A dairy company milks its herds in batches, runs its own parlours, and has its own mechanics. Labour for attaching cups by hand is now its largest cost. It needs a batch milking robot stall: a cow walks in, is fed, milked, cleaned and disinfected without a person, and walks out at the front. Stalls stand in rows, so one that is down delays a whole batch.

Cow lane and operators' walkway lie 800 mm above the barn floor and are open underneath. The stall brings its own floor to that level. It is hosed daily and meets dung, acid and alkali.

The maker has a general metalworking shop with machining, sheet work, welding and assembly, and regular suppliers of castings, forgings, extrusions, plastics, rubber, coatings and electronics.

| Need | Target or limit |
|---|---|
| Volume | 300 a year |
| Factory cost | €40,000 |
| Size, gates shut | 4.4 m long, 1.9 m wide, 2.5 m above the cow's floor |
| Mass | 2,000 kg, for the site's forklift |
| Cow | 1,000 kg, doubled for shocks; body lengths differ by 250 mm |
| Teat ends | 400 to 650 mm above the floor |
| Load carried to the udder | 4 kg |
| Gates | move in 3 s; push at most 150 N at the free end |
| Cow leaning on a shut gate | 1.5 kN at the free end |
| Power or air lost | cow can leave; nothing drops on her |
| Saleable milk | no single leaking valve may let chemicals in |
| Access to milk valves and sensors | one person, lifting at most 20 kg |
| Barn | 0 to 40 °C |
| Supplies | 230 V, 16 A, single phase; air at 6.2 bar, 12 mm hose; vacuum 43 kPa; feed from above in a 76 mm pipe |

## Design

**What the cow does to the stall**

Three loads size this machine. She stands on it: 1,000 kg doubled is 20 kN, so one cross beam may take 10 kN from two hooves. She leans on it: 1.5 kN at a gate's free end. And she kicks or treads on whatever I put under her. The last decides the arm, which should give way and not resist.

Washing with acid and alkali decides the main material. Nearly everything structural is stainless 304, and the only mild steel that we shape ourselves is the zinc-plated counterweight inside the tower.

For the deck I set seven cross beams at a pitch of 489 mm. With hooves 240 mm apart, the moment is 2.9 kN·m. A 50.8 mm square tube with 3 mm wall has a section modulus of 8.6 cm³ and would see 335 N/mm², past yield. The same tube 101.6 mm high has 23.2 cm³ and sees 125 N/mm². Stringers run under the two hoof lines, below a 4.8 mm deck and a 20 mm rubber mat.

**Reaching the udder from the side**

The cups must travel about 420 mm sideways from their parking place to the middle of the lane. A crosswise slide needs that stroke plus some 210 mm of guide, 630 mm behind the cups. A folding arm parks lengthwise and needs 273 mm. The difference would widen the stall from 1,722 to about 2,080 mm, over the limit. So the arm folds: upper link 399.5 mm, lower link 249.5 mm, both swinging about vertical axes so that the motors don't carry its weight.

The rack of cups must always point along the cow. A third motor at the rack would put weight and a wet connector under her. Two toothed belts do it instead, from a rod that stands still inside the hollow shafts. A sprung coupling holds that rod. It gives way at 22 N·m, below the belts' 37 N·m, so a kick turns the rack and it springs back to its heading.

Both arm motors sit above, on one axis. Because the lower arm and the rack keep their headings, shoulder motion carries the lower arm, rack and load, some 21.5 kg, at a radius of only 0.4 m: 3.4 kg·m², and about 4.2 with the upper arm. A 30 N·m direct motor gives 7 rad/s² and reaches 90°/s in under a quarter of a second. A smaller motor with a gear would be cheaper, but its inertia, multiplied by the ratio squared, would stand against a kick. The elbow motor gives 18 N·m and is limited to 19 N·m, below the coupling's release. At 0.9 m reach the arm puts about 190 N·m into the 60 mm outer shaft, 24 N/mm² in the 7.8 cm³ left between the holes for its pins and screws, and about 1.6 kN on each of its two bearings, 117 mm apart.

The lift moves about 75 kg. Hung on a motor alone, that is 735 N before any acceleration, and it falls when power fails. I balance it with fifteen steel plates, 75 kg. The geared servo's 5.8 N·m on a 19.1 mm pulley radius gives 304 N, which accelerates the 150 kg at 2 m/s². No brake is needed. If a hoof lands on the rack, two skids reach the mat 10 mm before the carriage meets its buffers, and the floor takes her weight.

**Cups that stand up and then let go**

Each cup must stand upright to be attached and then follow its teat. A rigid holder can't follow. I use five loose acetal beads on a doubled rope, drawn tight by a 16 mm air cylinder. Its 104 N acts 32 mm above the beads' heel, 3.3 N·m, enough for 2.5 kg at the cup's axis 135 mm out. A cup's share of the 4 kg load is about 1 kg. Paid out by 50 mm, the rope leaves the cup free. Parked, the cups stand 10 mm below the wash nozzles.

**Gates that push gently and hold hard**

A cylinder strong enough to hold the exit gate would need 1.5 kN × 1.17 m / 83 mm = 21 kN, a 208 mm bore, and it would crush a leg. So a 50 mm cylinder moves each gate and a separate 25 mm bolt holds it. Closing, the cylinder gives 1,217 N × 96 mm = 117 N·m, or 100 N at the exit gate's end.

The exit bolt stands 300 mm from the hinge and takes 1.5 × 1170 / 300 = 5.9 kN across, against a rating of 15 kN. The entry gate locks at its free end. The trough has a bolt too: it swings aside to let her out, and slides 300 mm to suit her length. When air is dumped, a spring of 150 N draws each bolt.

The gates' HDPE shields grow with heat. The outermost screws lie 730 mm from the middle; HDPE grows 0.16 mm per metre and degree more than the steel frame, so 20 °C moves them 2.3 mm. The 11 mm holes give an M6 screw 2.5 mm each way, under wide washers.

**Keeping chemicals out of the milk**

One valve between wash and milk fails the brief at its first leak. Each quarter gets a block with two shut seats and a vented space between them, and a fourth seat to waste. The blocks are sawn from 304 bar and drilled in a jig. Vessels are moulded in PPSU, which stands hot washing and shows what is inside.

**Processes at 300 a year and €40,000**

Flat parts are laser cut and folded, and frames are sawn and bent tube. The two module shells are 3 mm sheet, hydroformed and trimmed; matched press tools would not pay at this volume. The large green covers are thermoformed for the same reason, which asks for draft and generous corners. The arms are investment castings: a welded box would distort around its bearing seats, and a casting brings bosses and 3 mm walls in one piece, with only seats, joint faces and holes to machine. The cups' beads, saddles, liners and mouthpieces number 1,200 to 6,000 a year and are moulded. Motors, bearings, cylinders, valves, sensors and electrical devices are bought, so the buyer's mechanics can replace most of them from stock. The two arm motors are bonded in, and are changed together with their housings and hubs.

**Lines, assembly and service**

The arm motors' cables run from the column's cabinet under the deck and rise in the tower, with slack to the carriage. They rise behind the back wall, so the tower's front has no cable hole, which would show above the green panel there and need a plug. Milk, pulse and dip hoses pass through an eye below the elbow and another on the module's back wall, which keep them off the floor.

The plinth and mat come first, then the back wall. The arm, drives, lift and rack are built aside and go in as one. Shells, portal, trough, milking module, rear frame and gates follow, then the cabinet. The arm's endless belts go on slack and are tightened from outside by set screws.

For service, one latch frees the large front cover. About 2.4 m² of 4 mm ASA weighs 10 kg, and with handles about 12 kg.

**Check against the brief**

- Volume: the processes are chosen for 300 a year.
- Cost: not costed; parts and hours must be priced against €40,000 before release. Hydroformed shells, thermoformed covers, cut sheet and bought units serve it.
- Size: met; 3,999 × 1,722 mm, with the dung pan behind the cow standing 31 mm past the deck, and 2,235 mm above the deck at the feed pipe.
- Floor level: missed by the mat's 20 mm, as the deck itself is at 800 mm; the plinth must be 20 mm lower, and the mat must then reach both ends of the deck, to leave no step there.
- Mass: estimated at 1,545 kg; to be weighed.
- Cow's weight: the beams are met, at 125 N/mm² on the hoof lines and 141 with her hooves at the mat's near edge, against 304's yield of 210. Two places are to be tested: the long rails, which see about 185 N/mm² where a beam meets them midway between uprights (0.2 × 8.1 kN × 977 mm / 8.6 cm³), and the deck plate under a hoof away from beams and stringers. The plate's stress is still to be worked out, and may call for more stringers.
- Cow's length: met, 300 mm of travel. The trough's rod lock holds 1,400 N, so a harder shove moves it; trials must show whether it needs a stronger one.
- Teat height: met; cup mouths travel from 350 to 755 mm above the mat.
- Load of 4 kg: met by lift, motors and ropes as worked above.
- Gates: 60° at 25°/s takes 2.4 s, met; 100 N at the free end, met. Nearer the hinge the push is higher, and the crushing risk there must be assessed before release.
- Leaning cow: to be tested. Shared by its five tubes, the exit gate sees about 150 N/mm²; a push at one corner is worse, and must be worked out before release; if it passes yield, the loops need thicker tube.
- Power or air lost: the arm stays balanced, but the cow's way out is missed while she leans. The bolts' springs work only once she eases off, and at full lean even air may not draw the exit bolt: with a friction of 0.15, its seat alone grips it with 0.15 × 5.9 = 0.9 kN, against the spring's 150 N. Before release, the sliding bolts of the exit gate and the trough must give way to latches that let go without air while she leans, tested at full lean. The model still has the sliding bolts at both.
- Milk: met by layout, with two seats and a vent.
- Access: met, about 12 kg.
- Barn temperature: not shown for the shields, even if they are fitted near 20 °C: 2.3 of 2.5 mm leaves 0.2 mm for errors in the holes' places, so the holes must grow. The sealed cabinet's heat at 40 °C is to be worked out, then tested.
- Washing: not shown. Strong acid attacks acetal, so the beads must be proved in the buyer's cleaners or change plastic; the seals of drives and cabinet are to be hosed in a test.
- Supplies: met; 2,400 W against 3,680 W, and the air, vacuum and feed connections as given.

Two more points stay open. The lane is 713 mm wide at a height of 900 mm, and about 590 mm lower down, beside the bulge over the parked cups, which is tight for the broadest cows. The shields have no backing bars between their edges. Both need trials with cows; if these fail, the gates must stand further out, within the 178 mm of width left, and the shields get bars.

design.py (build123d, millimetres) builds the pieces and their assembly, and ends with product, the parts list, where each made piece names the folder of its shop programs. Its other words: bodies: what moves as one, the first standing still; joins: how the copies of a body hold; joints: a tree, each at 0 in the pose drawn; flexible: thin and springy; stops: copies that meet at the end of a range; loops: pins that close a linkage; couples: gears, screws, belts and cables; cables: drawn only; order: each copy with the way it comes from, and how far; show: about six seconds of the product at work; carries: the load of its use; yearly: how many are made in a year; spec: the ratings, loads, sizes and flows of such a product; drives: what moves each axis; tools: tool points with their payload. Part 1 of 8:

FILE: design.py
"""The cow's head is toward -x and the operator's side toward -y. Heights are from the top of the deck."""

import math
from contextlib import contextmanager
from functools import cache

from build123d import *


def radial(radius, degrees, centre=(0, 0)):
    return centre[0] + radius * math.cos(math.radians(degrees)), centre[1] + radius * math.sin(math.radians(degrees))


# ---- Stock and threads
GAUGE16, GAUGE14, GAUGE11 = 1.52, 1.9, 3.04
PLATE5, PLATE6, PLATE8, PLATE10, PLATE13, PLATE19, PLATE25 = 4.76, 6.35, 7.94, 9.53, 12.7, 19.05, 25.4
EDGE_BREAK = 0.3  # ground at 45 degrees on the cut edges of cladding that a hand or a cow can meet
RAIL, TUBE, HOOP, POST, SLEEVE = (33.7, 2.6), (42.4, 3.2), (60.3, 3.9), (60.3, 5.5), (48.3, 3.7)  # pipe: outside, wall
PITCH = {3: 0.5, 4: 0.7, 5: 0.8, 6: 1, 8: 1.25, 10: 1.5, 12: 1.75, 16: 2}  # ISO 261 coarse
CLEAR = {3: 3.4, 4: 4.5, 5: 5.5, 6: 6.6, 8: 9, 10: 11, 12: 13.5}  # ISO 273 medium
CAP_HEAD = {3: (5.5, 2.5), 4: (7, 3), 5: (8.5, 4), 6: (10, 5), 8: (13, 6), 10: (16, 8)}  # ISO 4762: head, key
WASHERS = {"Washer M5": (5.3, 10, 1), "Washer M6": (6.4, 12, 1.6), "Large washer M6": (6.4, 18, 1.6), "Large washer M8": (8.4, 24, 2), "Shield washer": (6.6, 22, 2)}  # ISO 7089, 7093 and 7094: bore, outside, thickness
BUTTON_HEAD = {4: (7.6, 2.2, 2.5), 5: (9.5, 2.75, 3), 6: (10.5, 3.3, 4), 8: (14, 4.4, 5)}  # ISO 7380: head, height, key
HEXAGON = {5: (8, 3.5, 4.7), 6: (10, 4, 5.2), 8: (13, 5.3, 6.8), 10: (16, 6.4, 8.4)}  # ISO 4017 and 4032: flats, head, nut
UP, DOWN, RIGHT, LEFT, BACK, FRONT = (Vector(v) for v in ((0, 0, 1), (0, 0, -1), (1, 0, 0), (-1, 0, 0), (0, 1, 0), (0, -1, 0)))
BASED = (Align.CENTER, Align.CENTER, Align.MIN)
CUT = Mode.SUBTRACT

# ---- Plinth
PLINTH_X, PLINTH_Y = (-2340, 1620), (-150, 1550)
DECK = 800  # over the floor
FOOT, FOOT_LENGTH, FOOT_X = 152.4, 300, (-2065, 1460)
FRAME_TUBE, FRAME_WALL = 50.8, 3  # frame behind the skirts
CROSS_RAILS, UPRIGHTS, HOOF_LINES = 9, 5, (930, 1170)
PLINTH_LENGTH, PLINTH_WIDTH = PLINTH_X[1] - PLINTH_X[0], PLINTH_Y[1] - PLINTH_Y[0]
RAIL_PITCH = (PLINTH_LENGTH - FRAME_TUBE) / (CROSS_RAILS - 1)
CROSS_X = [PLINTH_X[0] + FRAME_TUBE / 2 + RAIL_PITCH * k for k in range(CROSS_RAILS)]
INNER_FEET_X = CROSS_X[2:-1:2]  # on the cow's side a foot stands under each upright
SKIRT, SKIRT_LEDGE = DECK - FOOT - PLATE5, 16
SERVICE_SKIRT, SKIRT_SCREW_X, SKIRT_SCREW_Z = (PLINTH_LENGTH - FRAME_TUBE) / (UPRIGHTS - 1), 13, (110, SKIRT - 110)  # the far side comes off
MAT = (-1750, 1400, 790, 1310, 20)  # x, y and thickness

# ---- Portal
COLUMN_X, COLUMN_DEPTH, COLUMN_TOP = (-1145, -555), 330, 2100
BEAM_SLANT, BEAM_HEIGHT = 22, 100
BEAM_LEAN = math.tan(math.radians(BEAM_SLANT))
COLUMN_REAR_X = COLUMN_X[1] + COLUMN_DEPTH * BEAM_LEAN
BEAM_END_X, BEAM_END_Y, BEAM_OVERHANG = (-560, -20), 1510, 7
BEAM_PLAN = [(COLUMN_X[0], 0), (COLUMN_X[1], 0), (BEAM_END_X[1], (BEAM_END_X[1] - COLUMN_X[1]) / BEAM_LEAN), (BEAM_END_X[1], BEAM_END_Y), (BEAM_END_X[0], BEAM_END_Y), (COLUMN_X[0], COLUMN_DEPTH)]
DOORWAY_X, JAMB, SILL, TRANSOM = (-1095, -650), 22, 70, 1320
GATE_LINE = 1380
FAR_POST, FAR_POST_X = (304.8, 101.6), -307.5
HOPPER_X, HOPPER_Y, HOPPER_FLOOR, HOPPER_BEVEL = (-1020, -620), 620, 1300, 90
FEED_INLET, FEED_TUBE, BEAM_VENT = (-820, 470), (76.2, 2), (-330, 1250)
DOSER_TURN, DOSER_AXIS, DOSER_SPOUT, DOSER_OUTLET, DOSER_MOTOR = -45, -62, 250, -112, 150  # the outlet lies beyond the trough's travel
LID_PLAY, LID_POSTS = 2, [(-1095, 50), (-590, 50), (-810, 880), (-300, 760), (-75, 1300), (-535, 1470)]
CONDUIT, SMALL_CONDUIT, WIDE_CONDUIT = 60, 30, 70  # cable holes in deck, beam and spine
GROMMET_LIP = 4
COLUMN_CONDUIT, MODULE_CONDUIT, LOCK_CONDUIT = (-960, 150), (-250, 480), (-450, 960)
SUPPLY_GLANDS = [(-790, 150), (-750, 150)]  # mains cord and air

# ---- Front guard
GUARD_START, GUARD_HEADINGS, GUARD_LEGS, GUARD_RADIUS = (-1130, 167), (205, 135), (625, 690), 780
GUARD_KNEE = radial(GUARD_LEGS[0], GUARD_HEADINGS[0], GUARD_START)
GUARD_POST = radial(GUARD_LEGS[1], GUARD_HEADINGS[1], GUARD_KNEE)
GUARD_PITCH = 258
GUARD_RAILS = [180, *(695 + GUARD_PITCH * k for k in range(4))]
GUARD_TOP = GUARD_RAILS[-1] + GUARD_PITCH
RAIL_BEND, GUARD_SLOT, GUARD_BAR = 70, 38.2, 63.5  # the slot fits the slanting rail, and is welded shut; the bar is inside the column

# ---- Rear frame
REAR_POST, REAR_TOP = (127, 101.6), 1740
NEAR_REAR, FAR_REAR = (1308, 680), (1510, GATE_LINE)
RUMP_BARS = (900, 1680)
RUMP_SPAN = FAR_REAR[1] - NEAR_REAR[1] - REAR_POST[1]
RUMP_SLANT = math.degrees(math.atan2(FAR_REAR[0] - NEAR_REAR[0], RUMP_SPAN))
HOOP_CENTRE, HOOP_RADIUS, HOOP_SLOPE = (870, 1385), 122, 14
PANEL_BACK, PANEL_Y, PANEL_Z, PANEL_DEPTH, PANEL_BODY, PANEL_PLAY = 1450, (450, 750), (1255, 1585), 105, 28, 1
PANEL_ARM_X, PANEL_ARM_Z = 1500, 950
DUNG_PAN, DUNG_SPOUT, DUNG_TILT, DUNG_ROUND, DUNG_GUSSETS = (180, 420, 90), 280, 30, 75, (-100, 100)  # it begins on top of the lower rump bar, behind the cow

REAR_BOLTS = [(-85, -30), (-85, 30), (-40, 75), (40, 75)]
BUTTRESS_X, BUTTRESS_TOP, BUTTRESS_FLANGE, BUTTRESS_SCREW = (CROSS_X[4], CROSS_X[7]), 810, 45, 20  # over two deck beams
BUTTRESS_SCREWS_Z = (PLATE13 + BUTTRESS_SCREW, BUTTRESS_TOP - BUTTRESS_SCREW)

# M10 anchors of each foot, into tapped plates that are welded under the deck
ANCHORS = {
    "column": [(x, y) for x in (-1055, -690) for y in (60, 240)],
    "far post": [(x, GATE_LINE + dy) for x in (-570, -45) for dy in (-50, 50)],
    "guard": [(GUARD_POST[0] + dx, GUARD_POST[1]) for dx in (-55, 55)],
    "rear": [(x + dx, y + dy) for x, y in (NEAR_REAR, FAR_REAR) for dx, dy in REAR_BOLTS],
    "spine": [(x, 325) for x in (-290, 225, 560, 1160)],
    "buttress": [(x + dx, 565) for x in BUTTRESS_X for dx in (-40, 40)],
}

# ---- Side module: outlines are (x, height, corner radius)
MODULE_Y, SHELL_DEPTH, SHELL_EDGE, SHELL_DRAFT = 480, 125, 50, 2
MODULE_FRONT, MODULE_BACK = MODULE_Y - SHELL_DEPTH, MODULE_Y + SHELL_DEPTH
TOWER_X, SEAM, SEAM_SLOPE, CAP_LAP, FRONT_SHOULDER = (-122, 610), 1970, 9.5, 25, 870
MODULE = [(-470, -90, 80), (1310, -90, 80), (1310, 540, 150), (1185, 660, 150), (1165, 960, 110), (TOWER_X[1], 1065, 80), (TOWER_X[1], 1960, 70), (TOWER_X[0], 2080, 70), (TOWER_X[0], FRONT_SHOULDER, 80), (-470, FRONT_SHOULDER, 60)]
SERVICE_OPENING = [(-380, -10), (1235, -10), (1235, 300, 250), (1100, 515, 150), (820, 540, 300), (530, 680, 300), (150, 695, 500), (-380, 790, 130)]
BAY_X, BAY_TOP = (-70, 765), 515
SLOT_X, SLOT_TOP = (130, 470), 880  # the upper arm rises into this slot
WASH_HOOD, WASH_HOOD_DEPTH = [(480, -90, 60), (890, -90, 60), (890, 650, 70), (480, 690, 60)], 165
FRONT_BULGE, FRONT_BULGE_DEPTH = [(-410, -90, 60), (120, -90, 60), (120, 700, 60), (-410, 790, 70)], 110
BULGE_EDGE, BULGE_DRAFTS = 30, [3, 4, 22, 4]
CAP_HEIGHT, CAP_WALL, CAP_EDGE = 255, 3, 30
CAP_SCREW_X = (-30, 245, 520)
BADGE, BADGE_DEPTH, BADGE_WALL = [(-130, 890, 35), (622, 767, 35), (606, 1497, 35), (-112, 1615, 35)], 80, 3
BADGE_SCREWS = [(-50, 950), (535, 855), (535, 1440), (-50, 1535)]
SHELL_SCREWS = [*[(x, z) for x in (20, 470) for z in (1030, 1260, 1490, 1720)], (-330, 795), (850, 580), (1120, 550)]
SHELL_POSTS = [(-270, 795), (680, 760), (1000, 500), (1180, 100)]
DISTANCE_POST, WELD_BOSS = 15.875, 38.1
SEAL_GAP = 0.5  # at trimmed rims, closed with sealant
FRONT_HOOP = [(TOWER_X[0] + 12, 0, 1290), (-378, 0, 1290, 130), (-378, 0, FRONT_SHOULDER - 12)]
SPINE_Y, SPINE_TOP, SPINE_X = 368, 1760, (-60, 545)
SPINE_CONDUITS = [(90, 600), (250, 600), (540, 600), (-60, 680), (-300, 350)]

# ---- Service cover, drawn from its lower left corner
COVER = [(0, -160, 120), (1725, -160, 200), (1725, 270, 500), (1650, 560, 210), (480, 805, 2000), (0, 845, 110)]
COVER_DRAFTS = [2, 9, 9, 9, 9, 3]
COVER_DEPTH, COVER_BOW, COVER_CREST, COVER_EDGE, COVER_WALL = 375, 12000, 800, 45, 4
COVER_PANEL = [(165, -110, 70), (1545, -110, 70), (1515, 470, 130), (680, 650, 3000), (185, 690, 120)]
COVER_PANEL_RISE, COVER_PANEL_DRAFT, COVER_PANEL_BLEND = 45, 35, 15
GRIP_CENTRE, GRIP_SIZE, GRIP_FLOOR, GRIP_SPAN, GRIP_EDGE = (860, 415), (215, 115), 372, 140, 20
HANDLE_SPAN, HANDLE_HEIGHT, HANDLE_BAR, HANDLE_AT = 515, 85, 19.05, (855, 190)
COVER_STANDS, COVER_TURN = (-585, -430), 4  # on the floor
COVER_X, COVER_LATCH_AT = -412, (200, 45)  # in its place: it is set on two pins, swung against the shell and latched
COVER_KEEPER_LEAN = COVER_DRAFTS[-2]
SHOE_TURN, SHOE, SHOE_SCREW, SHOE_HOLE, COVER_PIN = 2.1, (30, 46), 28, 30, (12, 25)  # the shoes lie so far round the bow

# ---- Gates; each is drawn along +x from its hinge
GATE_HINGE_X = {"exit": -505, "entry": -110}
GATE_LENGTH = {"exit": 1170, "entry": 1460}
GATE_HEADING = {"exit": 180, "entry": 0}
GATE_LOOP, SHIELD_LOOP, GATE_RAIL_Z, GATE_BEND, SHIELD_SHORT = (300, 1600), (640, 1480), 470, 130, 110
GATE_SWING = 60
SHIELD_WALL, SHIELD_RISE, SHIELD_LAP = 6, 45, 26
SHIELD_PITCH, SHIELD_HOLE = 140, 11  # the screws' greatest pitch; their holes let the plastic grow 2.5 each way
PIVOT, PIVOT_SHOULDER, BUSH_FLANGE = 25, 25, 6  # pin in a polymer bush
POST_BORE = POST[0] - 2 * POST[1]
GATE_POST_Z = (PLATE6 + PIVOT_SHOULDER + BUSH_FLANGE, 2070)
GATE_COLLAR = (88.9, 152.4)
SPINDLE_BOLT_Z, CRANK_Z, CRANK = 2030, 2130, 96  # inside the beam
CYLINDER_HEADING = 65
CRANK_SHUT = {"exit": CYLINDER_HEADING - 90 + GATE_SWING / 2, "entry": CYLINDER_HEADING + 90 - GATE_SWING / 2}
STROKE, EYES_IN, EYE, EYE_BORE = 100, 334, 21, 16  # ISO 15552 cylinder 50 x 100 with ISO 8139 eyes: eye to eye drawn in, their width and bore
EYE_GAP = 0.25
STROKE_SPARE = {"exit": 0, "entry": 4}  # left when the gate is shut: the entry gate's cylinder presses it on its stop
LOCK_BOLT, LOCK_POINT, LOCK_TIP, LOCK_STROKE, LOCK_GAP, LOCK_SEAT = 25, (9, 14), 38, 40, 2, 40  # the point's diameter and length; the tip stands out of the nose
LOCK_PLAY, LOCK_PORTS, LOCK_PORT = 0.4, (-14, 14), (12, 7, 14)  # the push-in elbows behind the barrel: diameter, height of the outlet, and its reach
LOCK_BODY, LOCK_FLANGE, LOCK_NOSE, LOCK_SCREWS = (72, 115), (84, 10), 40, 90
LOCK_REACH = {"exit": 300, "trough": 170}
GATE_LOCK_Z, TROUGH_LOCK_Z, TROUGH_LOCK_HEADING = 2050, 1115, -30  # tops of the lock plates
EXIT_LOCK = (GATE_HINGE_X["exit"], GATE_LINE - LOCK_REACH["exit"])
ENTRY_LOCK_Z = sum(GATE_LOOP) / 2  # in the far rear post, at the free end of the gate
KEEPER, KEEPER_SLOT, KEEPER_REACH, KEEPER_LUG_Z = (60, 140), 45, 24, 45  # it passes the lock's nose by 8, and its slot lets the gate hang 10 high or low
HAND_HOLE = LOCK_BODY[0] + 4  # in the far rear post, behind the lock's ports
GATE_STOP, GATE_STOP_Z = (30, 10, 30), 1150  # rubber head: diameter and height; length of its M10 stud, which sets the shut gate in line with the bolt
GATE_STOP_X = GATE_HINGE_X["entry"] + GATE_LENGTH["entry"]

# ---- Trough; drawn about its hinge, shut and drawn back. Mostly behind the column
TROUGH_HINGE, TROUGH_INDEX, TROUGH_SWING = (-1050, 560), 300, 90
TROUGH_SIDES, TROUGH_LEG, TROUGH_FLOOR, TROUGH_TOP = (110, 710), 70, 340, 1650
TROUGH_RADIUS, TROUGH_MIDDLE = (TROUGH_SIDES[1] - TROUGH_SIDES[0]) / 2, sum(TROUGH_SIDES) / 2
TROUGH_HOOPS, TROUGH_TIE, TROUGH_STRAPS, TROUGH_FRONT_TOP = (1300, 1550), 1615, (420, 980), 640
BOWL, BOWL_DEPTH = [(-345, -270, 235), (-45, -270, 65), (-45, 270, 65), (-345, 270, 235)], 200
DIVIDER_X, DIVIDER_Y, DIVIDER_Z, DIVIDER_LIFT, DIVIDER_ROD_X = 8, (160, 660), (370.8, 620), 200, -18
DIVIDER_THICK, DIVIDER_RIM = PLATE6, 15.875  # a round bar covers its top edge
GUIDE_Z, GUIDE_SCREWS_Z, GUIDE_LIP = (350, 830), (390, 600, 710, 810), 10  # the guides reach to the top of the raised divider
ANTENNA, ANTENNA_Z = (260, 150, 40), 495
SWING_PIN, SWING_EYE_Z = (-STROKE / 2, -STROKE / 2), 292
SLIDER_X, SLIDER_Z, SLIDE_Y, SLIDE_Z, SLIDE_ROD = (-1130, -930), (232, 1170), 395, (330, 1090), 31.75
SLIDER_WEB, SLIDER_WALL, SLEEVE_SEAT, SLIDE_GUIDE = SLIDE_Y + SLEEVE[0] / 2, PLATE10, (42, 31), 315  # the guide is measured over its bushes
TROUGH_LOCK = radial(LOCK_REACH["trough"], TROUGH_LOCK_HEADING, TROUGH_HINGE)
SLIDE_ENDS = (SLIDER_X[0] - 0.5, SLIDER_X[0] + SLIDE_GUIDE + TROUGH_INDEX + 0.5)  # the brackets keep the slide bushes home
TROUGH_POST_Z = (SLIDER_Z[0] + PIVOT_SHOULDER + BUSH_FLANGE, SLIDER_Z[1] - 37)
TOP_PIVOT_FLANGE, TOP_PIVOT_SCREWS = 80, 66
TROUGH_END_PLAY, PIVOT_SHIM = 0.5, GAUGE16  # the shim under the top pivot's flange is chosen, from none to 3 thick, to set this play
INDEX_FACE, INDEX_Y, INDEX_Z, INDEX_SCREWS, INDEX_NECK, ROD_LOCK = -635, 380, 930, 38, 30, 85  # ISO 15552 cylinder 40 x 300, with a rod lock on its nose
# ISO 6432 cylinders by bore: outside, body less stroke, nose thread, nose, rod, neck, rod thread
ROUND_CYLINDER = {16: (20, 56, 16, 17, 6, 22, 16), 20: (27, 68, 22, 20, 8, 24, 20)}

# ---- Arm, parked. All of it is inside the module
SHAFT = (400, MODULE_Y)
UPPER_ARM, LOWER_ARM = 399.5, 249.5  # half a millimetre under their belts' spans, so that these go on slack
UPPER_HEADING, LOWER_HEADING = 180, 10
ELBOW = radial(UPPER_ARM, UPPER_HEADING, SHAFT)
RACK_PIVOT = radial(LOWER_ARM, LOWER_HEADING, ELBOW)
SHOULDER_RANGE, ELBOW_RANGE = (-115, 5), (-5, 145)
UPPER_Z, LOWER_Z, RACK_Z, CARRIAGE_Z = 400, 362, 289, 1010  # joint faces of the arms, top of the rack's base, top of the carriage
OUTER_SHAFT, INNER_SHAFT, STANDING_ROD, ARM_PIN, ELBOW_SLEEVE = (60, 49.3), (38, 31.75), 28, 30, 50
LEAD_IN, CROSS_PIN = {"outer": 0.3, "inner": 0.4, "rod": 0.2}, (8, 16)  # ground on the shafts' ends, 3 long
SHAFT_SLEEVE, ROD_SLEEVE = (INNER_SHAFT[0] + 0.04, 40, 12), (STANDING_ROD + 0.04, 30, 7)  # bonded on under the bearings: bore, outside, length
BEARINGS = {3206: (30, 62, 23.8), 6006: (30, 55, 13), 6806: (30, 42, 7), 6808: (40, 52, 7), 6908: (40, 62, 12), 6910: (50, 72, 12), 6912: (60, 85, 13)}
ARM_BELT, LIFT_BELT, BELT_WIDTH = (10, 20), (5, 24), 16  # AT belts with steel cords: pitch, and teeth of their pulleys. The arm's bear 37 N m
BELT_FORM = {5: (0.6, 1.2, 0.9), 10: (0.9, 2.5, 1.15)}  # by pitch: from the cords to the pulley, height of a tooth, from the cords to the back
PULLEY_FLANGE, PULLEY_HUB, PULLEY_SCREWS = 1.5, 10, {5: (5, 6), 10: (6, 10)}  # set screws by pitch
PULLEY = BELT_WIDTH + 2 + 2 * PULLEY_FLANGE
# The arm's belts are endless. A shoe bows one run of each to 450 N; two set screws in the arm's side carry it and push it in
BELT_SHOE, SHOE_RADIUS, SHOE_SCREWS, SHOE_RISE, SHOE_SOCKET, SHOE_RIB = (40, 12), 70, (-12, 12), 3.5, 7.5, 6  # the screws lie so far over the belt's middle; the rib is the wall's thickness there
UPPER_BOW, LOWER_BOW = (130, 17), (95, 13)  # place along the arm, and depth
FLAT, FLAT_WIDTH = 1, 9.5  # under the set screws
CAST_WALL, CAST_STOCK = 3, 1
UPPER_TOP, UPPER_BOTTOM, SHOULDER_HUB, ELBOW_BOSS = 64, -12, (76, 101), (66, 79)  # hub and boss: diameter, top
UPPER_PLAN = [(-47, -47, 47), (40, -47, 60), (90, -41, 200), (UPPER_ARM - 95, -41, 200), (UPPER_ARM - 42, -47, 60), (UPPER_ARM + 47, -47, 47)]
LOWER_PLAN, LOWER_DEPTH = [(-42, -42, 42), (LOWER_ARM + 42, -42, 42)], 43
UPPER_SCREWS, UPPER_DOWELS, LOWER_SCREWS, LOWER_DRAIN = (55, 200, 345), (120, 280), (55, 125, 195), (90, 0)
DOWEL_SLOT = (6.5, 5.02, 11)  # length, width and depth: the first dowel locates the arm on its lid, and the second, in this slot, only clocks it
GUIDE_LEVEL, DRIVE_LEVEL, LOWER_LEVEL, LOWER_SEAT = -8, 24, -32, -35  # undersides of the pulleys, and the bosses in the lower arm
SHAFT_SEAT, HUB_SCREW_Z, ELBOW_BEARING_Z, PIN_FOOT = 67, 86, 59, -64
PIVOT_BEARING_Z, RACK_FLANGE, RACK_SCREWS, PIN_FLAT, PIN_SHOULDER = -60, (68, 8), 54, 12, 37
HOSE_EYE, HANGER_AT = (54, 20), (320, 260)  # centre of the eye from its tab, and the tab's reach; x and height of the one on the spine

# ---- Drive stack, from the top of the carriage
SHOULDER_MOTOR, ELBOW_MOTOR = (180, 142, 120, 60), (150, 115, 98, 50)  # stator, rotor, rotor's bore, stack
SHOULDER_STACK_Z, ELBOW_STACK_Z, CARRIAGE_SPIGOT = 14, 174, SHOULDER_MOTOR[0] - 6.2
SHOULDER_CASE, ELBOW_CASE, SHOULDER_BOLTS, ELBOW_BOLTS = 200, 176, 190, 163
SHOULDER_TOP, MIDDLE_TOP, ELBOW_TOP, SHIELD_TOP, STACK_TOP = 110, 120, 236, 270, 334
ROTOR_SCREW_Z, ROTOR_SET_Z, ROD_SET_Z = 90, 244, 347
COUPLING, COUPLING_FLANGE, COUPLING_BOLTS, COUPLING_Z = (64, 48), (88, 8), 76, 308  # overload coupling on the standing rod: body and height, flange, and its seat in the cap
ENCODERS = {"Shoulder": (102, OUTER_SHAFT[0], MIDDLE_TOP + 2), "Elbow": (64, INNER_SHAFT[0], SHIELD_TOP + 2)}  # ring, bore, seat
SOCKET_HEADING, SOCKETS = 210, [(SHOULDER_CASE, 94, 20), (ELBOW_CASE, 139, 12), (ELBOW_CASE, 246, 12), (142, 287, 12)]  # diameter, height and thread of each
CARRIAGE, CARRIAGE_THICK = [(-215, -100, 10), (130, -100, 10), (170, -45, 20), (170, 45, 20), (130, 112, 10), (-215, 112, 10)], 23
LIFT_RODS, LIFT_ROD, ROD_PILOT, LINEAR_BUSH_BOLTS = (-135, 135), 25, (16, 10), 51
HATCH_X, HATCH_BOTTOM, HATCH_SCREWS = (SLOT_X[0] - 10, SLOT_X[1] + 10), 505, (-190, -70, 50)
HATCH_RIB, HATCH_RIB_TOP, HATCH_RIBS_X, HATCH_PLAY = 45, CARRIAGE_Z - 32, [SHAFT[0] + dx for dx in HATCH_SCREWS[::2]], 1.5  # the tower's floor backs it across this play

# ---- Lift
TOWER_FLOOR, TOWER_HEAD, TOWER_PLATE_X, PLATE_SCREWS_X = 830, 1675, (-75, 560), (20, 520)
GUIDE_BUSH_BOLTS, BUFFER, ROD_LENGTH = 96, (25, 30), TOWER_HEAD - TOWER_FLOOR - PLATE13
SKID, SKID_ROD, SKIDS_X = (104, 165), 12.7, (-50, 235)  # hoops under the rack: width over centres, and depth from the top of its base
LIFT_RANGE = (MAT[4] + SKID[1] - RACK_Z, TOWER_HEAD - BUFFER[1] - STACK_TOP - CARRIAGE_Z)  # the skids land on the mat 10 before the carriage meets its buffers
BUFFERS = [(SHAFT[0] - 110, SHAFT[1] - 70), (SHAFT[0] + 110, SHAFT[1] + 70)]
TOP_BUFFERS = [(SHAFT[0] + dx, SHAFT[1]) for dx in (-58, 58)]
LIFT_BELT_X, LIFT_BELT_Y, IDLER_Z, LIFT_PULLEY_Z = 168, 545, 872, 1742
MOTOR_BRACKET_X, IDLER_BRACKET_X, GEARBOX_BOLTS = 192, 144, 52
BELT_SHIM, IDLER_SCREWS_Y = GAUGE14, (-14, 14)  # the shim is chosen to tension the lift belt
ANCHOR_SCREWS_X, JAW_SCREWS_X = (194, 208), (153, 183)
SHEAVE, SHEAVE_X, SHEAVE_Z, SHEAVE_GAP = 180, 120, 1795, 26
WEIGHT_X, WEIGHT_Z, WEIGHT_SIZE, WEIGHT_PLATES = SHEAVE_X - SHEAVE / 2, 1200, (230, 160), 15  # 75 kg, against 72 of arm and drives and 3 of hoses
WEIGHT_RODS, WEIGHT_ROD, WEIGHT_TIES, WEIGHT_TIE = (-85, 85), 16, (-50, 50), 310

# ---- Rack, from its centre line abreast of the pivot and the top of its base
RACK_OFFSET, RACK_TAIL = 105, -262
CUP_ROOTS = [(285, -32), (285, 32), (175, -90), (175, 90)]
RACK_BODY, RACK_NOSE = [(-190, -62, 16), (45, -62, 40), (120, -114, 40), (175, -114, 12)], [(120, -57, 12), (285, -57, 12)]
RACK_COVER_HEIGHTS, RACK_COVER_WALL, RACK_COVER_WELLS, RACK_COVER_LUGS = (78, 73), 2.5, [(90, 0), (230, 0)], [(-199, -36), (-199, 36)]
RACK_COVER_HOLE, RACK_COVER_SLOT = 5.8, 7.4  # ISO 273 coarse; the lugs are slotted lengthwise, for the moulding's shrinkage
ROPE_STROKE, ROPE, ROPE_Z, ROPE_GAUGE, ROPE_HOLE = 50, 3, 46, 18, 4.2
ROPE_SPARE = 10  # stroke that is left with the beads shut, so that the air always pulls on the rope
PULL_Y, PULL_Z, BULKHEAD_X, ROPE_GUIDE_X, HOSE_CLAMP_X = (-13.5, 13.5, -40.5, 40.5), 40, -65, 54, -20
SOCKET_BLOCK, CUP_SCREW_Z = (30, 44, 66), 30
SEGMENT, SEGMENTS, SEGMENT_Z, SEGMENT_WALL = (36, 48, 19), 5, 38, 3
SEGMENT_RIM, SADDLE_WEB, SEGMENT_HEEL = (3.5, 25), (4, 7), SEGMENT_Z - SEGMENT[1] / 2  # rim: height and taper
SEGMENT_FILLET = SEGMENT_WALL / 2  # between the walls and the web, in segments and saddles
CUP_X, CUP_SHELL, CUP_Z, LINER_TOP, LINER_TAIL = 135, (42.4, 1.6), (15, 155), 185, -55
SADDLE_REACH = CUP_X - SEGMENTS * SEGMENT[2]
DIP_Z, DIP_PORT, AIR_VENT, VENT_Z = 169, 4.5, 0.8, -25  # the vent admits 6 litres a minute, which carry the milk away
PULSE_NIPPLE, PULSE_X, PULSE_Z, PULSE_TUBE = (6.35, 0.8), -42, (8, -25), 12  # it leaves the foot's side and bends down, for a rubber tube 6 x 12
MOUTH, LIP, MOUTH_CHAMBER, LINER_HEAD, COLLAR_FLANGE, LINER_BEAD, LINER_STRETCH = 22, 2, 40, 50, 2, 21, 11
HEAD_WALL, HEAD_SEAT, HEAD_TOP = 2.5, CUP_Z[1] + COLLAR_FLANGE, LINER_TOP - 8
HEAD_SQUEEZE, TAIL_SQUEEZE = 2, 1  # of the liner, on the diameter: they seal the pulse chamber
HOSE_Y, HOSE_Z, MILK_HOSE = (-36, -12, 12, 36), -42, 18
DIP_VALVES = [(114, -72), (114, 72)]
CAMERA, CAMERA_AT, CAMERA_TILT = (65, 72, 45), (-112, 0, 135), 20
HOOD_NECK = [(RACK_TAIL + 2, 0), (-192, 0), (-192, 92, 10), (-104, 110), (-121, 157), (-224, 126, 28)]
HOOD_SCREWS, HOOD_INSERT, CAMERA_LEAD_X = [(x, y) for x in (-244, -203) for y in (-14, 14)], (8, 12.7), -224  # M6, in brass inserts: hole and length
WASH_SHELF_X, WASH_SHELF_Y, WASH_SHELF_Z = (510, 715), 755, 530

# ---- Cabinet in the column
DOOR_GAP, DOOR_DEPTH, DOOR_SWING = 3, 17, {"lower": 182, "upper": 186}
DOOR_SEAL, SEAL_INSET, SEAL_STRIP, DOOR_STOP = (10, 20), 5, 21, 40  # the shut door squeezes its seal by 15%
DOOR_X = (DOORWAY_X[0] + DOOR_GAP, DOORWAY_X[1] - DOOR_GAP)
DOOR_Z = {"lower": (SILL + DOOR_GAP, TRANSOM - 2), "upper": (TRANSOM + 2, COLUMN_TOP - DOOR_GAP)}
HINGE, HINGE_INSET = (12, 60, 7), 150  # barrel, length, pin
HINGE_AXIS = (DOORWAY_X[0] + DOOR_GAP / 2, -HINGE[0] / 2)
LATCH_X, LATCH_Z, TONGUE = -686, {"lower": (168, 1223), "upper": (1400, 2000)}, 30
DOOR_PULL, DOOR_PULL_AT = (110, 70), (-887, 1798)
CONTROLS = {"Reset button": (-953, 1218), "Mode selector": (-872, 1218), "Main switch": (-783, 1200), "Stop button": (-872, 1115)}
PANEL_HOLE = 22.5
PLATE_X, PLATE_Z = (-1070, -675), {"lower": (115, 1280), "upper": (1360, 2050)}
BOSS_HEIGHT = SPINE_Y - MODULE_FRONT - GAUGE11
PLATE_FACE = COLUMN_DEPTH - PLATE5 - BOSS_HEIGHT - GAUGE11
DIN_RAIL, DIN_RAIL_X = (35, 7.5), (-1055, -690)  # EN 60715
DUCT, DUCT_Z = (40, 60), {"lower": (350, 570, 760, 1020, 1225), "upper": (1590, 1830, 2000)}
DEVICES = {  # width, height and depth of what clips on the rails
    "Residual current breaker": (36, 85, 72), "Breaker": (18, 85, 72), "Drive breaker": (18, 85, 72), "Contactor": (45, 80, 90), "Safety relay": (45, 100, 115), "Pump starter": (45, 100, 115),
    "Motor supply": (110, 125, 150), "Control supply": (63, 125, 114), "Terminal row": (124, 60, 48), "Control module": (60, 150, 120),
    "Network switch": (30, 115, 90), "Vision processor": (75, 150, 130), "IO row": (250, 100, 70), "Servo drive": (50, 150, 110),
    "Valve terminal": (265, 110, 75), "Air regulator": (55, 150, 75),
}
ROWS = {
    "upper": {1915: ["Residual current breaker", *["Breaker"] * 4, "Contactor", "Contactor", "Safety relay", "Pump starter"], 1710: ["Motor supply", "Control supply", "Terminal row"], 1470: ["Control module", "Control module", "Network switch", "Vision processor"]},
    "lower": {1120: ["IO row", *["Drive breaker"] * 3], 890: [*["Servo drive"] * 3, "Motor supply"], 460: ["Valve terminal", "Air regulator"], 250: ["Terminal row"] * 2},
}
BOARD, BOARD_AT, BOARD_HOLE_INSET, STANDOFF = (110, 80, 1.6), (-960, 665), 5, 10
BOARD_TERMINALS, BOARD_TERMINAL_INSET = {"supply": (-36, 1), "bus": (33, 1), "pulsators": (-28, -1)}, 6  # x, and the upper or lower edge
BACK_GLANDS = [(-560, 1230), (-560, 760), (-560, 700), (-560, 1160), (-560, 850)]
EARTH_STUDS = {"frame": (-760, 88), "lower door": (-1040, 1000), "upper door": (-1040, 1700)}

# ---- Milking module
MODULE_PAN, PAN = (-389, 1215, 25, 292), PLATE6
MODULE_PAN_SCREWS = [(-305, 40), (660, 40), (1197, 42), (1197, 275)]
CAGE_TUBE, CAGE_Y, HOOP_X, HOOP_TOP, CAGE_POSTS_X, CAGE_HEIGHT = (19.05, 1.6), (110, 275), -378, 790, (43, 575), 470
CAGE_RAILS_Z, CAGE_BOW = (160, 452), 95
VESSEL, VESSEL_FLANGE, VESSEL_BORE, VESSEL_BOWL, VESSEL_DOME = (-168, 205), 290, 240, 95, 262
RECEIVER, RECEIVER_FLANGE, RECEIVER_BORE, RECEIVER_Z, RECEIVER_BOWL, RECEIVER_DOME, RECEIVER_CROWN = (850, 190), 350, 300, 290, 150, 160, 115
VESSEL_WALL, FLANGE, GASKET, SPIGOT, FLANGE_SCREWS = 4, 5, 3, (25, 19, 25), 6  # spigot: outside, bore, length
VESSEL_ROOT = VESSEL_WALL / 2  # fillet at the spigots and the probe's boss
GASKET_SEAT = 0.4 * GASKET  # in each half: the flanges meet when the gasket is squeezed by a fifth
PUMP, PUMP_SCREWS = (1130, 165), 170
MILK_CONDUIT, VACUUM_CONDUIT, DIP_CONDUIT, WASH_CONDUIT = (1000, 100), (-130, 560), (-280, 405), (745, 420)
QUARTERS_X, SHELF_Z = (135, 250, 365, 480), 290
SENSOR_Y, PULSATOR_Y, SAFETY_VALVE_Y = 125, 200, 262
SUPPLY_VALVE, SUPPLY_VALVE_AT = (120, 90, 45), (-210, 200)  # behind the spine
VALVE_BLOCK, VALVE_BLOCK_Y, VALVE_PITCH = (50.8, 176, 63.5), 215, 42
WASTE_SEAT, FIRST_SEAT, BLEED_SEAT, SECOND_SEAT = (VALVE_PITCH * k for k in (1.5, 0.5, -0.5, -1.5))
GALLERY, GALLERY_Z, LINK_GALLERY_Z, CHAMBER = 9, 22, 40, (18.5, 28.5)  # chamber: diameter and depth
PORT_DRILL, PORT_THREAD, PORT_STUD = (14.5, 13.5), (16, 10.5), 8  # hose ports M16 x 1.5: diameter and depth
ELBOW_RISE, HOSE_TAIL, PAN_HOLE = 15, 32, 42
BLEED_CONDUITS, WASTE_CONDUITS = ([(x + VALVE_BLOCK[0] / 2 + ELBOW_RISE, VALVE_BLOCK_Y + seat) for x in QUARTERS_X] for seat in (BLEED_SEAT, WASTE_SEAT))
MANIFOLD, MANIFOLD_X, MANIFOLD_Y, MANIFOLD_FALL, OUTLET_END_X = (25.4, 1.6), (120, 575), 32, 1, 540  # it falls toward its drain and outlet
MANIFOLD_MIDDLE, DRAIN = (sum(QUARTERS_X) / len(QUARTERS_X), MANIFOLD_Y, PAN + GALLERY_Z), (510, MANIFOLD_Y)
MILK_NIPPLE, NIPPLE_LENGTH, NIPPLE_SEAT = (12.7, 1.2), 25, 11  # the seat is measured from the manifold's axis
PROBE_X, PROBE_LENGTH, LID_INLET, DOME_INLET = 45, 290, -45, 50
FLOAT, FLOAT_CAGE, FLOAT_SEAT, FLOAT_Z = 50, 90, 15, 246  # inside the trap: ball, height of its room, bore and level of its seat
FLOAT_RISE = FLOAT_CAGE - FLOAT / 2 - math.sqrt(FLOAT**2 - FLOAT_SEAT**2) / 2
HOSE_BEND, BEND_HEADINGS = (33, 12, 42), (55, 15)  # outside, its axis over the spigot, and its reach; low, to pass under the cover

GREEN, AMBER = "#008a78 plastic", "#d99a14 plastic"


# ==== Sketches and features that many pieces share


def ring_of(diameter, count, z=0, first=0, centre=(0, 0)):
    return [(*radial(diameter / 2, first + 360 * k / count, centre), z) for k in range(count)]


def along(point, way, across=None):
    """A place whose z axis points the given way."""
    return Location(Plane(origin=Vector(point), z_dir=Vector(way), x_dir=across))


def oblong(x0, x1, y0, y1, radius=0):
    return [(x0, y0, radius), (x1, y0, radius), (x1, y1, radius), (x0, y1, radius)]


def inset(corners, by):
    """Anticlockwise corners (x, y, radius) with every side moved inward: by one size, or by a size for each side."""
    by = by if isinstance(by, list) else [by] * len(corners)
    points, moved = [Vector(*c[:2]) for c in corners], []
    for k, (p, corner) in enumerate(zip(points, corners)):
        a, b = (p - points[k - 1]).normalized(), (points[(k + 1) % len(points)] - p).normalized()
        turn = a.cross(b).Z
        p = p + (b * by[k - 1] - a * by[k]) / turn
        radius = corner[2] if len(corner) > 2 else 0
        moved.append((p.X, p.Y, radius and radius - math.copysign(1, turn) * (by[k - 1] + by[k]) / 2))
    return moved


def rounded(before, corner, after, radius):
    """Start, middle and end of the arc that rounds a corner."""
    a, b = (corner - before).normalized(), (after - corner).normalized()
    half = math.radians(a.get_angle(b)) / 2
    reach = radius * math.tan(half)
    return corner - a * reach, corner + (b - a).normalized() * (radius / math.cos(half) - radius), corner + b * reach


def chain(stops):
    """Edges through single points and three-point arcs, with lines between them."""
    edges = []
    for here, there in zip(stops, stops[1:]):
        if len(here) == 3:
            edges.append(Edge.make_three_point_arc(*here))
        if (there[0] - here[-1]).length > 1e-6:
            edges.append(Edge.make_line(here[-1], there[0]))
    return Wire(edges)


def outline(corners):
    """A sketch through corners (x, y) or (x, y, radius); a negative radius is a chamfer."""
    points, stops = [Vector(*c[:2]) for c in corners], []
    for k, (p, corner) in enumerate(zip(points, corners)):
        size, before, after = corner[2] if len(corner) > 2 else 0, points[k - 1], points[(k + 1) % len(points)]
        if size < 0:
            stops += [(p - (other - p).normalized() * size,) for other in (before, after)]
        else:
            stops.append(rounded(before, p, after, size) if size else (p,))
    return Face(chain(stops + stops[:1]))


def bend_radius(thick):
    return thick * (1 if thick < 3 else 1.25 if thick < 6 else 1.5)


def folded(line, thick, radius=None):
    """The section of a bent sheet, which lies to the left of the line."""
    radius, points = radius or bend_radius(thick), [Vector(*p) for p in line]
    ways = [(b - a).normalized() for a, b in zip(points, points[1:])]
    near, far = [], []
    for p, a, b in zip(points, ways[:1] + ways, ways + ways[-1:]):
        turn, q = a.cross(b).Z, p + UP.cross(a + b) * (thick / (1 + a.dot(b)))
        radii = (0, 0) if abs(turn) < 1e-6 else (radius + thick, radius) if turn > 0 else (radius, radius + thick)
        near.append((p.X, p.Y, radii[0]))
        far.append((q.X, q.Y, radii[1]))
    return outline(near + far[::-1])


def prism(sketch, start, end, plane=Plane.XY, mode=Mode.ADD):
    """Extrudes a sketch, or a list of corners, between two heights over a plane."""
    sketch = outline(sketch) if isinstance(sketch, list) else sketch
    extrude(plane.offset(start) * sketch, amount=end - start, dir=plane.z_dir, mode=mode)


def block(x0, x1, y0, y1, z0, z1, mode=Mode.ADD):
    with Locations(((x0 + x1) / 2, (y0 + y1) / 2, (z0 + z1) / 2)):
        Box(abs(x1 - x0), abs(y1 - y0), abs(z1 - z0), mode=mode)


def pins(points, diameter, length, way=UP, mode=Mode.ADD):
    with Locations(*[along(p, way) for p in points]):
        Cylinder(diameter / 2, length, align=BASED, mode=mode)


def holes(points, diameter, depth, way=DOWN):
    pins(points, diameter, depth, way, CUT)


def turned(profile, places=(Pos(),), mode=Mode.ADD):
    """Revolves corners (diameter, z) or (diameter, z, radius or -chamfer) about z."""
    solid = Solid.revolve(Plane.XZ * outline([(d / 2, *rest) for d, *rest in profile]), 360, Axis.Z)
    add([solid.moved(place) for place in places], mode=mode)


def tapped(points, size, depth, way=DOWN, pitch=None):
    """Blind threads, drilled three pitches deeper."""
    pitch = pitch or PITCH[size]
    core, floor = round(size - pitch + 0.01, 1), depth + 3 * pitch
    turned([(0, -1), (size, -1), (size, depth), (core, depth), (core, floor), (0, floor + 0.3 * core)], [along(p, way) for p in points], CUT)


def drilled(points, diameter, depth, way=DOWN):
    """Blind holes with the drill's point."""
    turned([(0, -1), (diameter, -1), (diameter, depth), (0, depth + 0.3 * diameter)], [along(p, way) for p in points], CUT)


def cope(point, way, diameter):
    """A hole-sawn saddle on a tube's end."""
    holes([Vector(point) - Vector(way) * 60], diameter if diameter < 25 else math.ceil(diameter * 2) / 2, 120, way)


def pipe(size, start, end):
    pins([(0, 0, start)], size[0], end - start)
    holes([(0, 0, start)], size[0] - 2 * size[1], end - start, UP)


def box_tube(width, height, wall, start, end):
    prism(oblong(-width / 2, width / 2, -height / 2, height / 2, 2 * wall), start, end)
    prism(oblong(wall - width / 2, width / 2 - wall, wall - height / 2, height / 2 - wall, wall), start, end, mode=CUT)


def bent(size, path):
    """Sweeps a tube, or a rod if it has no wall, along points (x, y, z) and bends (x, y, z, radius)."""
    points = [Vector(*p[:3]) for p in path]
    line = chain([rounded(points[k - 1], points[k], points[k + 1], p[3]) if len(p) > 3 else (points[k],) for k, p in enumerate(path)])
    start = Plane(origin=points[0], z_dir=points[1] - points[0])
    bore = [Wire.make_circle(size[0] / 2 - size[1], start)] if size[1] else []
    sweep(Face(Wire.make_circle(size[0] / 2, start), bore), line)


def tray(corners, thick, height, open_sides=()):
    """A sheet on z = 0 with its sides folded up and its corners relieved; the corners are its outside."""
    count, bend = len(corners), thick + bend_radius(thick)
    flat = [Vector(*c[:2]) for c in inset(corners, [0 if k in open_sides else bend for k in range(count)])]
    floor, flanges = [], []
    for k, (a, b) in enumerate(zip(flat, flat[1:] + flat[:1])):
        way = (b - a).normalized()
        if k in open_sides:
            floor += [p for p, other in ((a, k - 1), (b, k + 1)) if other % count in open_sides][:1]
            continue
        a, b = a + way * (0 if (k - 1) % count in open_sides else thick), b - way * (0 if (k + 1) % count in open_sides else thick)
        floor += [a, b]
        flanges.append((Plane(origin=b, x_dir=way.cross(UP), z_dir=-way), (b - a).length))
    prism([(p.X, p.Y) for p in floor], 0, thick)
    for plane, length in flanges:
        prism(folded([(-thick / 2, 0), (bend, 0), (bend, height)], thick), 0, length, plane)


def pan(corners, depth, edge, draft, wall=0, below=0):
    """The body of a drawn or formed shell, open at z = 0; with a wall, the room inside it. Draft is one angle, or one for each side."""
    angles = [math.radians(a) for a in (draft if isinstance(draft, list) else [draft] * len(corners))]
    rims = [outline(inset(corners, [wall / math.cos(a) + z * math.tan(a) for a in angles])).moved(Pos(0, 0, z)).outer_wire() for z in (-below, depth - wall)]
    solid = Solid.make_loft(rims, ruled=True)
    return solid.fillet(edge - wall, solid.faces().sort_by(Axis.Z)[-1].edges()) if edge else solid


def hexagon(flats, start, end, mode=Mode.ADD):
    prism([radial(flats / math.sqrt(3), 60 * k) for k in range(6)], start, end, mode=mode)


# ==== Standard parts


def make_cap_screw(size, length):
    head, key = CAP_HEAD[size]
    with BuildPart() as screw:
        turned([(0, -length), (size, -length, -0.1 * size), (size, 0), (head, 0), (head, size, -0.1 * size), (0, size)])
        hexagon(key, 0.45 * size, size, CUT)
    return screw.part


def make_button_screw(size, length):
    head, height, key = BUTTON_HEAD[size]
    with BuildPart() as screw:
        turned([(0, -length), (size, -length, -0.1 * size), (size, 0), (head, 0), (head, 0.15 * height), (0.75 * head, height, 0.8 * height), (0, height)])
        hexagon(key, 0.4 * height, height, CUT)
    return screw.part


def make_set_screw(size, length):
    with BuildPart() as screw:
        turned([(0, -length), (size, -length, -0.12 * size), (size, 0), (0, 0)])
        hexagon(size / 2, -0.45 * size, 0, CUT)
    return screw.part


def make_bolt(size, length):
    with BuildPart() as bolt:
        turned([(0, -length), (size, -length, -0.1 * size), (size, 0), (0, 0)])
        hexagon(HEXAGON[size][0], 0, HEXAGON[size][1])
    return bolt.part


def make_stud(size, length):
    with BuildPart() as stud:
        turned([(0, -length), (size, -length, -0.06 * size), (size, 0), (0, 0)])
    return stud.part


def make_tapping_screw(size, length):
    with BuildPart() as screw:
        turned([(0, -length), (0.2 * size, -length), (size, 0.8 * size - length), (size, 0), (1.9 * size, 0), (1.9 * size, 0.83 * size, 0.35 * size), (0, 0.83 * size)])
        for x, y in ((0.5, 0.1), (0.1, 0.5)):
            block(-x * size, x * size, -y * size, y * size, 0.4 * size, size, CUT)
    return screw.part


def make_dowel(size, length):
    with BuildPart() as dowel:
        turned([(0, 0), (size, 0, -0.1 * size), (size, length, -0.1 * size), (0, length)])
    return dowel.part


def make_spring_pin(size, length):
    with BuildPart() as pin:
        turned([(0.6 * size, 0), (size, 0, -0.1 * size), (size, length, -0.1 * size), (0.6 * size, length)])
        block(-0.06 * size, 0.06 * size, 0, size, 0, length, CUT)
    return pin.part


def make_nut(size, flats=None, height=None):
    with BuildPart() as nut:
        hexagon(flats or HEXAGON[size][0], 0, height or HEXAGON[size][2])
        holes([(0, 0, 0)], size, 20, UP)
    return nut.part


def make_shoulder_screw(shoulder, length, size, thread):
    with BuildPart() as screw:
        turned([(0, -thread), (size, -thread, -0.5), (size, 0), (shoulder, 0), (shoulder, length), (1.5 * shoulder, length), (1.5 * shoulder, length + 0.7 * shoulder, -0.5), (0, length + 0.7 * shoulder)])
        hexagon(shoulder / 2, length + 0.25 * shoulder, length + shoulder, CUT)
    return screw.part


def make_ring(bore, outside, width):
    """A bearing ring, seal or plain bush."""
    with BuildPart() as ring:
        turned([(bore, 0), (outside, 0, -0.3), (outside, width, -0.3), (bore, width)])
    return ring.part


# ==== Plinth


def make_long_rail():
    with BuildPart() as rail:
        box_tube(FRAME_TUBE, FRAME_TUBE, FRAME_WALL, 0, PLINTH_LENGTH)
    return rail.part


def make_cross_rail():
    with BuildPart() as rail:
        box_tube(FRAME_TUBE, FRAME_TUBE, FRAME_WALL, 0, PLINTH_WIDTH - 2 * FRAME_TUBE)
    return rail.part


def make_deck_beam():
    """Bears half a cow, doubled for shocks."""
    with BuildPart() as beam:
        box_tube(FRAME_TUBE, 2 * FRAME_TUBE, FRAME_WALL, 0, PLINTH_WIDTH - 2 * FRAME_TUBE)
    return beam.part


def make_deck_stringer():
    with BuildPart() as stringer:
        box_tube(FRAME_TUBE, FRAME_TUBE, FRAME_WALL, 0, RAIL_PITCH - FRAME_TUBE)
    return stringer.part


def make_upright(is_tapped=False):
    with BuildPart() as upright:
        box_tube(FRAME_TUBE, FRAME_TUBE, FRAME_WALL, 0, SKIRT - 2 * FRAME_TUBE)
        if is_tapped:
            holes([(side * SKIRT_SCREW_X, FRAME_TUBE / 2, z - FRAME_TUBE) for side in (-1, 1) for z in SKIRT_SCREW_Z], 5, FRAME_WALL, FRONT)
    return upright.part


def make_plinth_foot():
    with BuildPart() as foot:
        box_tube(FOOT, FOOT, 4.8, -FOOT_LENGTH / 2, FOOT_LENGTH / 2)
    return foot.part


def make_long_skirt():
    with BuildPart() as skirt:
        block(0, PLINTH_LENGTH, 0, SKIRT, 0, GAUGE16)
    return skirt.part


def make_skirt_ledge():
    with BuildPart() as ledge:
        block(0, PLINTH_LENGTH, -SKIRT_LEDGE, 0, 0, GAUGE11)
    return ledge.part


def skirt_screws(z=0):
    return [(x, height, z) for x in (SKIRT_SCREW_X, SERVICE_SKIRT - SKIRT_SCREW_X) for height in SKIRT_SCREW_Z]


def make_service_skirt():
    """Comes off for the cables and hoses under the deck."""
    with BuildPart() as skirt:
        block(1, SERVICE_SKIRT - 1, 0, SKIRT - 1, 0, GAUGE16)
        holes(skirt_screws(), CLEAR[5] + 1, GAUGE16, UP)
    return skirt.part


def make_anchor_pad(post):
    """Under the deck, from one cross member to the next: it takes a rear post's moment."""
    x, y = post
    with BuildPart() as pad:
        prism(oblong(CROSS_X[-2] + FRAME_TUBE / 2, CROSS_X[-1] - FRAME_TUBE / 2, y - 70, y + 110, 3), -PLATE13, 0)
        holes([(x + dx, y + dy) for dx, dy in REAR_BOLTS], 10, PLATE13)
        holes([post], SMALL_CONDUIT + 3 * GROMMET_LIP, PLATE13)
    return pad.part


def make_nut_plate():
    with BuildPart() as plate:
        prism(oblong(-14, 14, -45, 45, 4), -PLATE10, 0)
        holes([(0, 0)], 10, PLATE10)
    return plate.part


def make_end_skirt():
    with BuildPart() as skirt:
        block(0, PLINTH_WIDTH, 0, SKIRT, 0, GAUGE16)
    return skirt.part

def deck_conduits():
    return {CONDUIT: [COLUMN_CONDUIT, MODULE_CONDUIT, MILK_CONDUIT, VACUUM_CONDUIT, WASH_CONDUIT, VESSEL], SMALL_CONDUIT: [DIP_CONDUIT, NEAR_REAR, FAR_REAR, DRAIN, *BLEED_CONDUITS, *WASTE_CONDUITS]}


def make_deck():
    with BuildPart() as deck:
        prism(inset(oblong(*PLINTH_X, *PLINTH_Y, 2), -4), -PLATE5, 0)
        holes([p for foot in ANCHORS.values() for p in foot], CLEAR[10], PLATE5)
        holes(MODULE_PAN_SCREWS, 6, PLATE5)
        holes(SUPPLY_GLANDS, 20, PLATE5)
        holes(cover_pins(), 8, PLATE5)
        for diameter, points in deck_conduits().items():
            holes(points, diameter, PLATE5)
    return deck.part


def make_grommet(hole, plate=PLATE5):
    """In a plate that reaches down from z = 0."""
    # The cable entry's membrane, which each cable pierces, is left out
    lip = hole + 2 * GROMMET_LIP
    with BuildPart() as grommet:
        turned([(hole - 4, 2.2, 0.5), (hole - 4, -plate - 2.2, 0.5), (lip, -plate - 2.2, 0.9), (lip, -plate), (hole, -plate), (hole, 0), (lip, 0), (lip, 2.2, 0.9)])
    return grommet.part


def make_floor_mat():
    with BuildPart() as mat:
        prism([(MAT[0], MAT[2], 30), (1190, MAT[2], 30), (1190, 830, 5), (MAT[1], 830, 30), (MAT[1], MAT[3], 30), (MAT[0], MAT[3], 30)], 0, MAT[4])
    return mat.part


# ==== Portal


def make_column_foot():
    plan = [(COLUMN_X[0], 0, 2), (COLUMN_X[1], 0, 2), (COLUMN_REAR_X, COLUMN_DEPTH, 2), (COLUMN_X[0], COLUMN_DEPTH, 2)]
    with BuildPart() as foot:
        prism(inset(plan, -5), 0, PLATE6)
        holes(ANCHORS["column"], CLEAR[10], PLATE6, UP)
        prism(oblong(-1035, -710, 60, 260, 20), 0, PLATE6, mode=CUT)
    return foot.part


def make_column_left():
    """Door jamb and the side toward the cow's head, slotted for the guard rails."""
    slot_y = GUARD_START[1] + (COLUMN_X[0] + GAUGE14 / 2 - GUARD_START[0]) * math.tan(math.radians(GUARD_HEADINGS[0]))
    half = RAIL[0] / 2
    with BuildPart() as side:
        prism(folded([(COLUMN_X[0], COLUMN_DEPTH), (COLUMN_X[0], 0), (DOORWAY_X[0], 0)], GAUGE14), PLATE6, COLUMN_TOP)
        for z in (*GUARD_RAILS, GUARD_TOP):
            prism(oblong(slot_y - GUARD_SLOT / 2, slot_y + GUARD_SLOT / 2, z - half, z + half, half), COLUMN_X[0] - 1, COLUMN_X[0] + 3, Plane.YZ, CUT)
    return side.part


def make_column_right():
    with BuildPart() as side:
        prism(folded([(DOORWAY_X[1], 0), (COLUMN_X[1], 0), (COLUMN_REAR_X, COLUMN_DEPTH)], GAUGE14), PLATE6, COLUMN_TOP)
    return side.part


def make_jamb_strip():
    # Lines the doorway; it is welded on and not folded
    with BuildPart() as strip:
        block(GAUGE14, JAMB, PLATE6, COLUMN_TOP, 0, GAUGE14)
    return strip.part


def make_column_back():
    """Heavier than the sides: it carries the trough."""
    right = COLUMN_REAR_X - PLATE5 * BEAM_LEAN - GAUGE14 / math.cos(math.radians(BEAM_SLANT))
    with BuildPart() as back:
        block(COLUMN_X[0] + GAUGE14, right, PLATE6, COLUMN_TOP, 0, PLATE5)
        holes(BACK_GLANDS, 20, PLATE5, UP)
    return back.part


def make_sill():
    with BuildPart() as sill:
        prism(folded([(JAMB, SILL), (0, SILL), (0, PLATE6)], GAUGE14), *DOORWAY_X, Plane.YZ)
    return sill.part


def make_seal_strip():
    """Stands behind each edge of the doors; their seals close on its face, and the latches catch behind it."""
    with BuildPart() as strip:
        block(0, SEAL_STRIP, SILL, COLUMN_TOP, 0, GAUGE11)
    return strip.part


def make_door_stop():
    """Closes the frame between the seal strips: over the sill, behind the seam of the doors, and under the beam."""
    with BuildPart() as stop:
        block(DOORWAY_X[0] + SEAL_STRIP, DOORWAY_X[1] - SEAL_STRIP, 0, DOOR_STOP, 0, GAUGE11)
    return stop.part


def make_beam_floor():
    with BuildPart() as floor:
        tray(inset(BEAM_PLAN, -BEAM_OVERHANG), GAUGE11, 60)
        holes([(x, GATE_LINE) for x in GATE_HINGE_X.values()], 61, GAUGE11, UP)
        holes([FEED_INLET], FEED_TUBE[0] + 0.2, GAUGE11, UP)
        holes([COLUMN_CONDUIT, LOCK_CONDUIT], CONDUIT, GAUGE11, UP)
    return floor.part
